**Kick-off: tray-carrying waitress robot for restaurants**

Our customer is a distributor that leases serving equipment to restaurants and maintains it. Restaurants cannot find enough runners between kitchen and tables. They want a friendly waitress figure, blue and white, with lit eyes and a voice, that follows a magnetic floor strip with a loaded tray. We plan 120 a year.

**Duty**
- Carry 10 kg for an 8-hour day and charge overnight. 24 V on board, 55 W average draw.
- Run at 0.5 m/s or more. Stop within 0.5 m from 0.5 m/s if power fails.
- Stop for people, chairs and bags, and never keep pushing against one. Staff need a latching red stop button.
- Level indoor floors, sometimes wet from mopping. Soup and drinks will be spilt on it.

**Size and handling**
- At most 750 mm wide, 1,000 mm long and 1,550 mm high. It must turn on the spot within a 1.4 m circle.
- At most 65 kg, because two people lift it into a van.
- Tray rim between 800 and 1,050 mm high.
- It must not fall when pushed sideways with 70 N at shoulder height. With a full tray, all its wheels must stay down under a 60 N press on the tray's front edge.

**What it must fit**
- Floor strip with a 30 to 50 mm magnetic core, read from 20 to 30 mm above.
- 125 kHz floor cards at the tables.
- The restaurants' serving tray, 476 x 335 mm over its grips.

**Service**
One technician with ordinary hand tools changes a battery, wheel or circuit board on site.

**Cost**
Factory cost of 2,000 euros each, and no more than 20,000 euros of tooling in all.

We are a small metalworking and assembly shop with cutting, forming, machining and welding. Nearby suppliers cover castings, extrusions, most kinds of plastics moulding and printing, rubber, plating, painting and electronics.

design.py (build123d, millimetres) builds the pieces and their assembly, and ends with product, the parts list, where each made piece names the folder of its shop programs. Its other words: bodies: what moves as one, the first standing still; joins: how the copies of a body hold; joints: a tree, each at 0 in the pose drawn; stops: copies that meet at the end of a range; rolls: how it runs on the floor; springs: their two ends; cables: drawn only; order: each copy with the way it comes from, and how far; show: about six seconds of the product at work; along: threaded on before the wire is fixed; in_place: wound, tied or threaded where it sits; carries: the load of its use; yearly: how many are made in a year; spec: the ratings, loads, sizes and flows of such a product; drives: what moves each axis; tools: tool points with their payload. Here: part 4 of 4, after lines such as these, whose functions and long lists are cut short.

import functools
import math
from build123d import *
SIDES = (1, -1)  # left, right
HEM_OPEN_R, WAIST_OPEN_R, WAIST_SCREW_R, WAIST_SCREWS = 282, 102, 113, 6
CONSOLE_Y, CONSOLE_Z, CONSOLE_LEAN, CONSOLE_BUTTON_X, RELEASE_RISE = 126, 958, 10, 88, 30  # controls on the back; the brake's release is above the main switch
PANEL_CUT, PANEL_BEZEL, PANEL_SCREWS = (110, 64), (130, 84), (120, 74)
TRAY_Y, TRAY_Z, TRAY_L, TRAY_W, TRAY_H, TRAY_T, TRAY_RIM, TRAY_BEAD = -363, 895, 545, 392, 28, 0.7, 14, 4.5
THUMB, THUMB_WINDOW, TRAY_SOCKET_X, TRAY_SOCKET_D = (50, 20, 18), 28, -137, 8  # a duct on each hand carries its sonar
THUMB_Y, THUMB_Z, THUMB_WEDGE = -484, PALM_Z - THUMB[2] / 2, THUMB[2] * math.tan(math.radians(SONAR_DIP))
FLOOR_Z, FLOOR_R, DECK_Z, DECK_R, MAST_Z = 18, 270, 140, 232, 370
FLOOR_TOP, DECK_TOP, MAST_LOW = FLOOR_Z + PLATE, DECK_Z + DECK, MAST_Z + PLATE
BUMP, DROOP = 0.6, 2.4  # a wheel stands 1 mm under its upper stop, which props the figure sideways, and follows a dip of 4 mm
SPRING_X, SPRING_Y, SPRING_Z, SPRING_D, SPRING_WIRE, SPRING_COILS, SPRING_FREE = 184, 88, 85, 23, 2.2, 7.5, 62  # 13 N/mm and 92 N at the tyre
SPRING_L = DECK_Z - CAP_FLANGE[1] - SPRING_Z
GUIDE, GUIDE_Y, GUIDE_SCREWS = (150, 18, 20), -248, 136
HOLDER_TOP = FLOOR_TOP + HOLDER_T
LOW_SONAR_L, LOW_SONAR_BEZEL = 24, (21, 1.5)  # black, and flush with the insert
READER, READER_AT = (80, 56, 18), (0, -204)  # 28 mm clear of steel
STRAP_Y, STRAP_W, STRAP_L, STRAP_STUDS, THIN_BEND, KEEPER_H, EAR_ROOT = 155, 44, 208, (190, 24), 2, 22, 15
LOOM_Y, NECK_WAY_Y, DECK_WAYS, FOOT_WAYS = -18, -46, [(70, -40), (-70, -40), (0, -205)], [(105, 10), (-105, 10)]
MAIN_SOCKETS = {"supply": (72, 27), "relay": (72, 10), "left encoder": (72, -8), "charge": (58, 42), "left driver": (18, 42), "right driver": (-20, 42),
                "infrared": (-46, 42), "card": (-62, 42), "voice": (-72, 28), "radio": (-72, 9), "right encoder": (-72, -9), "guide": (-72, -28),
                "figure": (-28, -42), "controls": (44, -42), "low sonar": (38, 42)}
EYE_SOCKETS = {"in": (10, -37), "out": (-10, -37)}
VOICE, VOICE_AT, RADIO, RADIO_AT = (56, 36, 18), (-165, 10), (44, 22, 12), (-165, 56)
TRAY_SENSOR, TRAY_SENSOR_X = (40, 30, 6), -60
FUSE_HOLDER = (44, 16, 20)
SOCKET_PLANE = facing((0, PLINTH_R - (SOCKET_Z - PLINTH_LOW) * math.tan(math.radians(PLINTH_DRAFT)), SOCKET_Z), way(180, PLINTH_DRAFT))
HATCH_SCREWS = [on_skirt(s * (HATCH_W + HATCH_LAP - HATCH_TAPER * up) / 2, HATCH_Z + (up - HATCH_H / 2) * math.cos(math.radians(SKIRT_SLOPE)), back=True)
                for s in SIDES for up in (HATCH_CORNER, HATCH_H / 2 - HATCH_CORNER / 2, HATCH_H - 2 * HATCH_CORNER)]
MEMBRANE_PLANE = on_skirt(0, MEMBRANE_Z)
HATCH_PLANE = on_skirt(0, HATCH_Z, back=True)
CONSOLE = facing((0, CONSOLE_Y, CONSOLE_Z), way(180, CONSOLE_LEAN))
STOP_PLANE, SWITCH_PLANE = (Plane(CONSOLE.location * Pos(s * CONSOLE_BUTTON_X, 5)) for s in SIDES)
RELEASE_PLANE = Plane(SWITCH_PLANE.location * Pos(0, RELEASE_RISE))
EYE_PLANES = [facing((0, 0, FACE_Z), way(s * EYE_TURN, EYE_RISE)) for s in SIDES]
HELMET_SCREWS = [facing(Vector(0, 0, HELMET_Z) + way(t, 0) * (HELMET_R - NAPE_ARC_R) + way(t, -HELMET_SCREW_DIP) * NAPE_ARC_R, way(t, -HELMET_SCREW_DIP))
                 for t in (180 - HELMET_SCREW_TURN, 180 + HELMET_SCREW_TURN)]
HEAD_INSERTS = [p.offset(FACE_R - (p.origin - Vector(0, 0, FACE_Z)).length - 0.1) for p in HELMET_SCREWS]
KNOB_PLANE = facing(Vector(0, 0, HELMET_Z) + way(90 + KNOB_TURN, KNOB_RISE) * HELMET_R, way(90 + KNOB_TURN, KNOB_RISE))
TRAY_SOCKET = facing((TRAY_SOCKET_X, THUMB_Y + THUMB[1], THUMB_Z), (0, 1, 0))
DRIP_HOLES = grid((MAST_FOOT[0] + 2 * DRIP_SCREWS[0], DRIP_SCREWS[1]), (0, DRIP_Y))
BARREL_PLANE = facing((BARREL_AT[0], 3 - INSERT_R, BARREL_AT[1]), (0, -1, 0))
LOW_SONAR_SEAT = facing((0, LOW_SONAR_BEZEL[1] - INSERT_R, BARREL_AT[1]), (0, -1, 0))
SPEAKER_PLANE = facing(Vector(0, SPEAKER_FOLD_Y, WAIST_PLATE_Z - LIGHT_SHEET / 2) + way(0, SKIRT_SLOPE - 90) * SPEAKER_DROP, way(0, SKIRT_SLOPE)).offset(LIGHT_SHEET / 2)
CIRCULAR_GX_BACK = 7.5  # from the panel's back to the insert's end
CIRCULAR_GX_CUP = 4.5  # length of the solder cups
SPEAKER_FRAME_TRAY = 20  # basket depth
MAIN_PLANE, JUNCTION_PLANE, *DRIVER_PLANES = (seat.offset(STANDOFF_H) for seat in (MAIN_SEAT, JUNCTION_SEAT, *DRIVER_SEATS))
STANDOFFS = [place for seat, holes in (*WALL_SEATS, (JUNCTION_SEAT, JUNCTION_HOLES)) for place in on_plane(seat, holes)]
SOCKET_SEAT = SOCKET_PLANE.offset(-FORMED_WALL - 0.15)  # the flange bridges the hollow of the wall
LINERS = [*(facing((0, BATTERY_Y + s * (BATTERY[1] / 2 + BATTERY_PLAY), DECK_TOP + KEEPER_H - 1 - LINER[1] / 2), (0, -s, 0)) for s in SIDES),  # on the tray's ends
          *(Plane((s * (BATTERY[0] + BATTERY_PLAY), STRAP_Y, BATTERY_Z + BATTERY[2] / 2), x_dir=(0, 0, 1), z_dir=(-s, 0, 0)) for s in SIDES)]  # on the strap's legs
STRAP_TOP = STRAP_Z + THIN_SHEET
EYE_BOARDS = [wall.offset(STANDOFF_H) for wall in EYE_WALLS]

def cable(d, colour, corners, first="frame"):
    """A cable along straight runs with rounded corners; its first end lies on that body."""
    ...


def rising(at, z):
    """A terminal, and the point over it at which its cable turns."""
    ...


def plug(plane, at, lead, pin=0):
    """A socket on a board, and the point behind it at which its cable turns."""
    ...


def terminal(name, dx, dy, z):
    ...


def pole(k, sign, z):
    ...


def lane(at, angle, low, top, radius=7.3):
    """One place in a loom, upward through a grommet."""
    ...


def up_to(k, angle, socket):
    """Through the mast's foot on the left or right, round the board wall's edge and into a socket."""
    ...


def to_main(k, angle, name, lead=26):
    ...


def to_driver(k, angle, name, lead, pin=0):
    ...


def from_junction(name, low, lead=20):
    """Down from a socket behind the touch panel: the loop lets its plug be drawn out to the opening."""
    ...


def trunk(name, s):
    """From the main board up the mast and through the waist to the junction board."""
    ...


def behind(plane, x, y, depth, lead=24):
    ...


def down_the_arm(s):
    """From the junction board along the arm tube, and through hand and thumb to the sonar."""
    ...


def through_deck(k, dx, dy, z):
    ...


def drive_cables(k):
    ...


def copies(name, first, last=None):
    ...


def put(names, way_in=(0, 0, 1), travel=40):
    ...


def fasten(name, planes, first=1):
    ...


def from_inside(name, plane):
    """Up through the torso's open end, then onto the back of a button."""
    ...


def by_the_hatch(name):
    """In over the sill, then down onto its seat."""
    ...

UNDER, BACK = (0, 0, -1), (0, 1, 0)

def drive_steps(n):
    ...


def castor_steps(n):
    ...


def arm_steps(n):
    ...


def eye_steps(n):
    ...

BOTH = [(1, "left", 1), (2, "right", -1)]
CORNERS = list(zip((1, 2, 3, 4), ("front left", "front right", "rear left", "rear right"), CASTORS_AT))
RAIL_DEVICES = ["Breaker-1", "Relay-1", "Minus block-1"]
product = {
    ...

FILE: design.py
    "stops": [{"joint": f"{side} suspension", "at": at, "between": [f"{side.title()} swing arm-1", f"{stop}-{n}"]}
              for n, side, _ in BOTH for at, stop in ((BUMP, "Spring cap"), (-DROOP, "Spring post"))],
    "springs": [{"copy": f"Spring-{n}", "from": ["frame", [s * SPRING_X, SPRING_Y, SPRING_Z + SPRING_L]],
                 "to": [f"{side} suspension", [s * SPRING_X, SPRING_Y, SPRING_Z]]} for n, side, s in BOTH],
    # 3000 rpm through 30:1 is 600 degrees a second, or 0.65 m/s; the drivers limit the current to twice the rated 1.6 A, and the controller ramps at 0.3 m/s2.
    # It is made for level floors: it brakes electrically, with or without power, and the brake stays on until staff hold the release button to push it
    "drives": [{"joint": f"{side} wheel", "by": [f"Gearmotor-{n}", f"Gearmotor shaft-{n}"], "rated": 2.0, "peak": 4.0, "speed": 600, "brake": False} for n, side, _ in BOTH],
    "rolls": {"along": [0, -1, 0], "wheels": [*([f"{side} wheel", f"Tyre-{n}"] for n, side, _ in BOTH), *([f"{corner} castor", f"Castor wheel-{n}"] for n, corner, _ in CORNERS)]},
    "tools": [{"on": "Tray-1", "at": [0, TRAY_Y, TRAY_Z], "payload_kg": 10}],
    "carries": [{"on": ["Tray-1"], "newtons": 100}],
    # Rails
    #   24 V, 8 A: two 12 V 22 Ah batteries, with the 10 A fuse in the link between them, then the breaker. The poles wear boots, and neither is tied to the frame
    #   24 V drive, 2 x 3.2 A: from the breaker through the relay's two contacts to the driver boards
    #   24 V control, 0.8 A: from the breaker through the main board's charging relay, a 2 A fuse and the main switch; feeds the stop circuit and, through a cut-off
    #     that opens under 22 V and closes again over 23.4 V, the guide sensor and the converter. Left switched on, a flat robot then draws 0.3 mA
    #   5 V, 2.5 A: the main board's converter; feeds controller, encoders, the three sonars, infrared and tray sensors, card reader, radio, voice, panel and eyes
    # Stop circuit: the stop button feeds the coils of the relay and of a changeover brake relay on each driver board. When the button, the main switch, a fuse
    #   or the controller breaks it, the drives lose their supply and each motor is thrown onto a 15 ohm resistor: 1 A and 52 N at full speed, and a loaded stop in 0.3 m with 3% rolling drag, or 0.58 m without.
    #   While the release button is held, it feeds a relay on each driver board from the main switch's live side, whose closed contact opens that loop:
    #   the motors are then open, and the robot rolls freely
    # Charging: a 2 A charger feeds the batteries through a diode, however flat they are. Its plug bridges the socket's third pin to minus; from 18 V on, the charging relay
    #   then cuts the control rail and shorts that diode
    # Each gearmotor hangs on its own driver board (DRV8871); each encoder, sensor and module of the base has its named socket on the main board, where 5 V goes out on
    #   JST XH only and 24 V on Micro-Fit or JST VH only. Stop button, main switch with release button, touch panel, eyes and both arms plug into the junction board; each sonar has its own line,
    #   and the right arm's lead also serves the tray sensor's socket
    # Obstacles: the two sonars under the tray dip into the lane, and the one in the plinth sweeps its whole width at the floor; the infrared sensor covers that one's blind zone
    # The controller cuts the drives when it loses the strip, when an encoder shows a stalled wheel, or when the drivers' current sensors show a push of over 55 N
    #   for 0.2 s: less than the 69 N at which the tyres slip on wet tile. It doesn't start again after a stop in which a sensor showed no brake current
    "cables": [
        *(cable(3, "red", pole(k, 1 - k, 360) + rising((s * 11, STRAP_Y, STRAP_TOP + FUSE_HOLDER[2]), 360)[::-1]) for k, s in enumerate(SIDES)),  # battery link, through the fuse
        cable(3, "red", pole(0, 0, 340) + [(160, 150, 320)] + terminal("breaker", 33, 0, 260)[::-1]),  # battery plus to breaker
        cable(3, "red", terminal("breaker", -36, 4, 215) + terminal("relay", -36, 0, 215)[::-1]),  # breaker to relay
        cable(3, "red", terminal("breaker", -28, 0, 260) + up_to(0, 90, plug(MAIN_PLANE, MAIN_SOCKETS["supply"], 26, -2))),  # breaker to main board
        cable(3, "red", terminal("relay", 35, 0, 240) + to_driver(0, 10, "supply", 26, -2)),  # relay to left driver

        cable(3, "red", terminal("relay", 27, 0, 275) + [(120, -60, 275), (-60, -60, 275)] + to_driver(1, 345, "supply", 26, -2)),  # relay to right driver
        cable(3, "black", pole(1, 1, 345) + [(-66, 100, 345), (60, 60, 345), (140, 40, 300)] + terminal("block", -36, 4, 250)[::-1]),  # battery minus to block
        cable(3, "black", terminal("block", -36, -4, 242) + up_to(0, 120, plug(MAIN_PLANE, MAIN_SOCKETS["supply"], 30, 2))),  # block to main board
        cable(3, "black", terminal("block", 35, -4, 230) + to_driver(0, 330, "supply", 30, 2)),  # block to left driver
        cable(3, "black", terminal("block", -28, -4, 265) + [(110, -66, 265), (-60, -66, 265)] + to_driver(1, 15, "supply", 30, 2)),  # block to right driver
        cable(4, "grey", terminal("relay", -27, 0, 232) + to_main(0, 50, "relay")),  # relay coil
        cable(4.5, "black", behind(SOCKET_SEAT, 0, 0, CIRCULAR_GX_BACK + CIRCULAR_GX_CUP, 29)[::-1]
              + [(30, 222, 118), (72, 150, 118), *through_deck(0, 2, 7, 200), *to_main(0, 175, "charge", 36)]),  # charging socket
        *drive_cables(0), *drive_cables(1),  # motor, encoder, and the driver's signals, current sensor, brake relay and release relay
        cable(3.5, "grey", behind(LOW_SONAR_SEAT, 0, 0, LOW_SONAR_L, 38.5)[::-1] + through_deck(2, 0, -8, 205) + [(85, -25, 250)] + to_main(0, 205, "low sonar", 31)),
        cable(4, "yellow", rising((-45, GUIDE_Y, HOLDER_TOP + GUIDE[2]), 70) + through_deck(2, -6, -2, 195) + [(-100, -50, 250)] + to_main(1, 235, "guide")),
        cable(3.5, "grey", behind(BARREL_PLANE, 0, 0, 36, 13)[::-1] + [(30, -225, 95)] + through_deck(2, 6, -2, 195) + [(-85, -25, 250)] + to_main(1, 48, "infrared", 36)),
        cable(4, "grey", [(0, DECK_WAYS[2][1] + 6, HOLDER_TOP + READER[2]), through_deck(2, 0, 6, 195)[1], (-92, -30, 250)] + to_main(1, 85, "card", 31)),
        cable(4, "grey", rising((VOICE_AT[0] + 15, VOICE_AT[1], DECK_TOP + VOICE[2]), 225) + to_main(1, 160, "voice")),
        cable(4, "grey", rising((*RADIO_AT, DECK_TOP + RADIO[2]), 225) + to_main(1, 122, "radio")),
        cable(3.5, "black", rising((VOICE_AT[0] - 15, VOICE_AT[1], DECK_TOP + VOICE[2]), 245) + lane(FOOT_WAYS[1], 198, MAST_Z - 45, 480)
              + [(-90, -85, 600)] + behind(SPEAKER_PLANE, 0, -30, SPEAKER_FRAME_TRAY + 1.5, 40)),  # speaker
        cable(6, "grey", trunk("controls", 1)), cable(7, "grey", trunk("figure", -1)),
        cable(4, "grey", from_junction("stop", 876) + [(-CONSOLE_BUTTON_X, 57, 876)] + behind(STOP_PLANE, 0, -12, 47)),
        cable(4, "grey", from_junction("switch", 876) + [(CONSOLE_BUTTON_X, 71, 876)] + behind(SWITCH_PLANE, 0, 0, 32)),
        cable(3, "grey", behind(SWITCH_PLANE, 6, 0, 32, 14)[::-1] + behind(RELEASE_PLANE, 6, 0, 32, 14)),  # on from the main switch to the release button
        cable(4, "grey", from_junction("panel", 850) + [(7, 126, 850), CONSOLE.from_local_coords((-7, 0.5 - PANEL_CUT[1] / 2, -13))]),
        cable(3, "grey", down_the_arm(1)), cable(3, "grey", down_the_arm(-1)),
        cable(3, "grey", [(TRAY_SOCKET_X, THUMB_Y - THUMB_WEDGE / 2, THUMB_Z), TRAY_SOCKET.offset(-6).origin]),  # on from the right sonar's plug to the tray's socket
        cable(3, "grey", [TRAY_SOCKET.offset(34).origin, (TRAY_SOCKET_X, TRAY_Y, TRAY_Z - 3), (TRAY_SENSOR_X - TRAY_SENSOR[0] / 2, TRAY_Y, TRAY_Z - 3)]),
        cable(4, "grey", from_junction("eyes", 880) + [(0, NECK_WAY_Y, 880), (0, NECK_WAY_Y, 998), (0, 0, 1026), (0, 0, 1158)] + behind(EYE_BOARDS[0], *EYE_SOCKETS["in"], 0, 45)),
        cable(4, "grey", behind(EYE_BOARDS[0], *EYE_SOCKETS["out"], 0, 45)[::-1] + behind(EYE_BOARDS[1], *EYE_SOCKETS["in"], 0, 45)),
    ],
    # Screws in metal go in with medium threadlocker, but those that pass through ABS (plinth, waist ring, hatch, touch panel, modules) with a plastic-safe locking varnish.
    # In service, wheels, gearmotors and castors come out from below; fuse, batteries, main board and drivers through the hatch;
    # the eyes from under the helmet; and the tray by four screws and one plug. Torso, arms and head are wired on the bench, and plugged in through the touch panel's opening
    "order": [
        put("Floor plate-1"),
        put(copies("Plinth post", 1, 4) + copies("Spring post", 1, 2)), put(copies("Post screw", 1, 6), UNDER),
        put("Ballast-1"), put(copies("Ballast screw", 1, 4), UNDER),
        {"group": "insert", "steps": [put("Plinth insert-1"), put("Infrared sensor-1", BACK), put("Low sonar-1", (0, -1, 0))]},
        {"group": "guide", "steps": [put("Sensor holder-1"), put("Guide sensor-1"), put(copies("Guide screw", 1, 2)), put("Card reader-1"), put(copies("Reader screw", 1, 2)),
                                     put("@insert", (0, -1, 0), 50), put(copies("Insert screw", 1, 2), UNDER)]},
        put("@guide"), put(copies("Holder screw", 1, 4)),
        *castor_steps(1), *castor_steps(2),
        put(copies("Pivot bracket", 1, 2)), put(copies("Pivot screw", 1, 8), travel=60),
        *drive_steps(1), *drive_steps(2),
        put(copies("Spring", 1, 2), travel=70), put(copies("Spring cap", 1, 2), travel=60),
        {"group": "deck", "steps": [put("Deck-1"), put(copies("Strap stud", 1, 4), UNDER), put(copies("Deck grommet", 1, 3), travel=20),
                                    put(copies("Upper pillar", 1, 4)), put(copies("Pillar screw", 9, 12), UNDER)]},
        put("@deck"), put(copies("Pillar screw", 5, 8) + copies("Post screw", 7, 8)),
        put(["Rail-1", "Voice module-1", "Radio-1"]), put(copies("Module screw", 1, 6)),
        *(put(device, travel=70) for device in RAIL_DEVICES),
        put("Battery tray-1"), *fasten("Battery liner", LINERS[:2]),
        {"group": "speaker", "steps": [put("Speaker bracket-1"), put(copies("Speaker nut", 1, 4), -SPEAKER_PLANE.z_dir, 15),
                                       put([f"Speaker{part}-1" for part in ("", " magnet", " cone", " terminals")], SPEAKER_PLANE.z_dir, 50),
                                       put(copies("Speaker screw", 1, 4), SPEAKER_PLANE.z_dir)]},
        {"group": "weldment", "steps": [put("Mast foot-1"), put(copies("Upright", 1, 4)), put("Waist plate-1", travel=220), put("Shoulder plate-1"), put("Shoulder bar-1"),
                                        put(["Board wall-1", "Junction plate-1"], BACK, 100)]},
        {"group": "mast", "steps": [put("@weldment"), put([*copies("Mast grommet", 1, 3), "Neck grommet-1"], travel=20), put(copies("Neck post", 1, 4)), put(copies("Neck screw", 1, 4), UNDER),
                                    put("@speaker", (0, -1, 0), 100), put(copies("Bracket screw", 1, 2), UNDER),
                                    put(copies("Drip roof", 1, 2), UNDER), put(copies("Roof screw", 1, len(DRIP_HOLES)), UNDER),
                                    put(copies("Standoff", 1, len(STANDOFFS)), BACK), put(["Main board-1", *copies("Driver board", 1, 2), "Junction board-1"], BACK, 80),
                                    put(copies("Board screw", 1, len(STANDOFFS)), BACK)]},
        put("@mast"), put(copies("Pillar screw", 13, 16)), {"put": copies("Loom tie", 1, 3), "in_place": "tied"},
        {"group": "plinth", "steps": [put("Plinth-1"), put([f"Charging socket{part}-1" for part in ("", " insert", " pins")], -SOCKET_PLANE.z_dir),
                                      put("Charging socket nut-1", SOCKET_PLANE.z_dir)]},
        put("@plinth", travel=1050), put(copies("Post screw", 9, 12)),
        {"group": "skirt", "steps": [put("Skirt-1"), *fasten("Shell insert", HATCH_SCREWS), put("Grille membrane-1", -MEMBRANE_PLANE.z_dir)]},
        put("@skirt", travel=980), put("Waist ring-1", travel=280), put(copies("Waist screw", 1, WAIST_SCREWS), travel=70),
        {"group": "torso", "steps": [put("Torso-1"), put(copies("Panel insert", 1, 4), CONSOLE.z_dir), put(["Stop button-1", "Stop button head-1"], CONSOLE.z_dir),
                                     from_inside("Stop button nut-1", STOP_PLANE), from_inside("Stop button contacts-1", STOP_PLANE),
                                     put("Main switch-1", CONSOLE.z_dir), from_inside("Main switch nut-1", SWITCH_PLANE),
                                     put("Release button-1", CONSOLE.z_dir), from_inside("Release button nut-1", RELEASE_PLANE), put("Waist seal-1", UNDER)]},
        put("@torso", travel=240),
        *arm_steps(1), *arm_steps(2),
        {"group": "tray", "steps": [put("Tray-1"), put([*copies("Buffer", 1, 2), *copies("Tray foot", 1, 4), "Tray sensor-1"], UNDER)]},
        {"put": ["@tray"], "path": [[0, 0, 25], [0, -420, 0]]}, put(copies("Hand screw", 1, 4), UNDER, 60), put("Tray plug-1", BACK, 15),
        {"group": "head", "steps": [put("Head-1"), *fasten("Eye window", EYE_PLANES), *fasten("Shell insert", HEAD_INSERTS, len(HATCH_SCREWS) + 1)]},
        put("@head"), put(copies("Head post", 1, 4), travel=240),
        {"group": "eyes", "steps": [put("Eye bracket-1"), *eye_steps(1), *eye_steps(2)]},
        {"put": ["@eyes"], "path": [[0, 25, 0], [0, 0, 140]]}, put(copies("Shelf screw", 1, 4), travel=140),
        {"group": "helmet", "steps": [put("Helmet-1"), put("Helmet knob-1", KNOB_PLANE.z_dir), *(put(f"Helmet pad-{1 + k}", -p.z_dir) for k, p in enumerate(HELMET_SCREWS))]},
        put("@helmet", (0, 1, 0), 320), *fasten("Helmet screw", HELMET_SCREWS),
        put("Touch panel-1", CONSOLE.z_dir), put(copies("Panel screw", 1, 4), CONSOLE.z_dir),
        by_the_hatch("Battery-1"), by_the_hatch("Battery-2"),
        {"group": "strap", "steps": [put("Battery strap-1"), put(copies("Fuse stud", 1, 2), UNDER), put("Fuse holder-1"), put(copies("Fuse nut", 1, 2)),
                                     put(copies("Battery pad", 1, 2), UNDER, 180), *fasten("Battery liner", LINERS[2:], 3)]},
        by_the_hatch("@strap"), put(copies("Strap nut", 1, 4)), put(copies("Pole boot", 1, 4), travel=20),
        put("Hatch-1", HATCH_PLANE.z_dir), *fasten("Hatch screw", HATCH_SCREWS),
        {"put": ["Scarf-1"], "in_place": "tied"},
        {"put": ["Serving tray-1"], "path": [[0, 0, 40], [0, -100, 0]]},
    ],
    "show": [
        {"light": True, "seconds": 0.5},
        {"move": {"roll": 500}, "seconds": 2.5},
        {"light": True, "seconds": 0.8},
        {"move": {"roll": 1000}, "seconds": 2.5},
    ],
    "spec": {"grams": 55000, "size": [664, None, 1386], "volts": 24, "watts": 55, "run_hours": 8,
             "loads": [{"on": "Tray-1", "newtons": 100, "way": [0, 0, -1], "at": [0, TRAY_Y, TRAY_Z]}]},
}
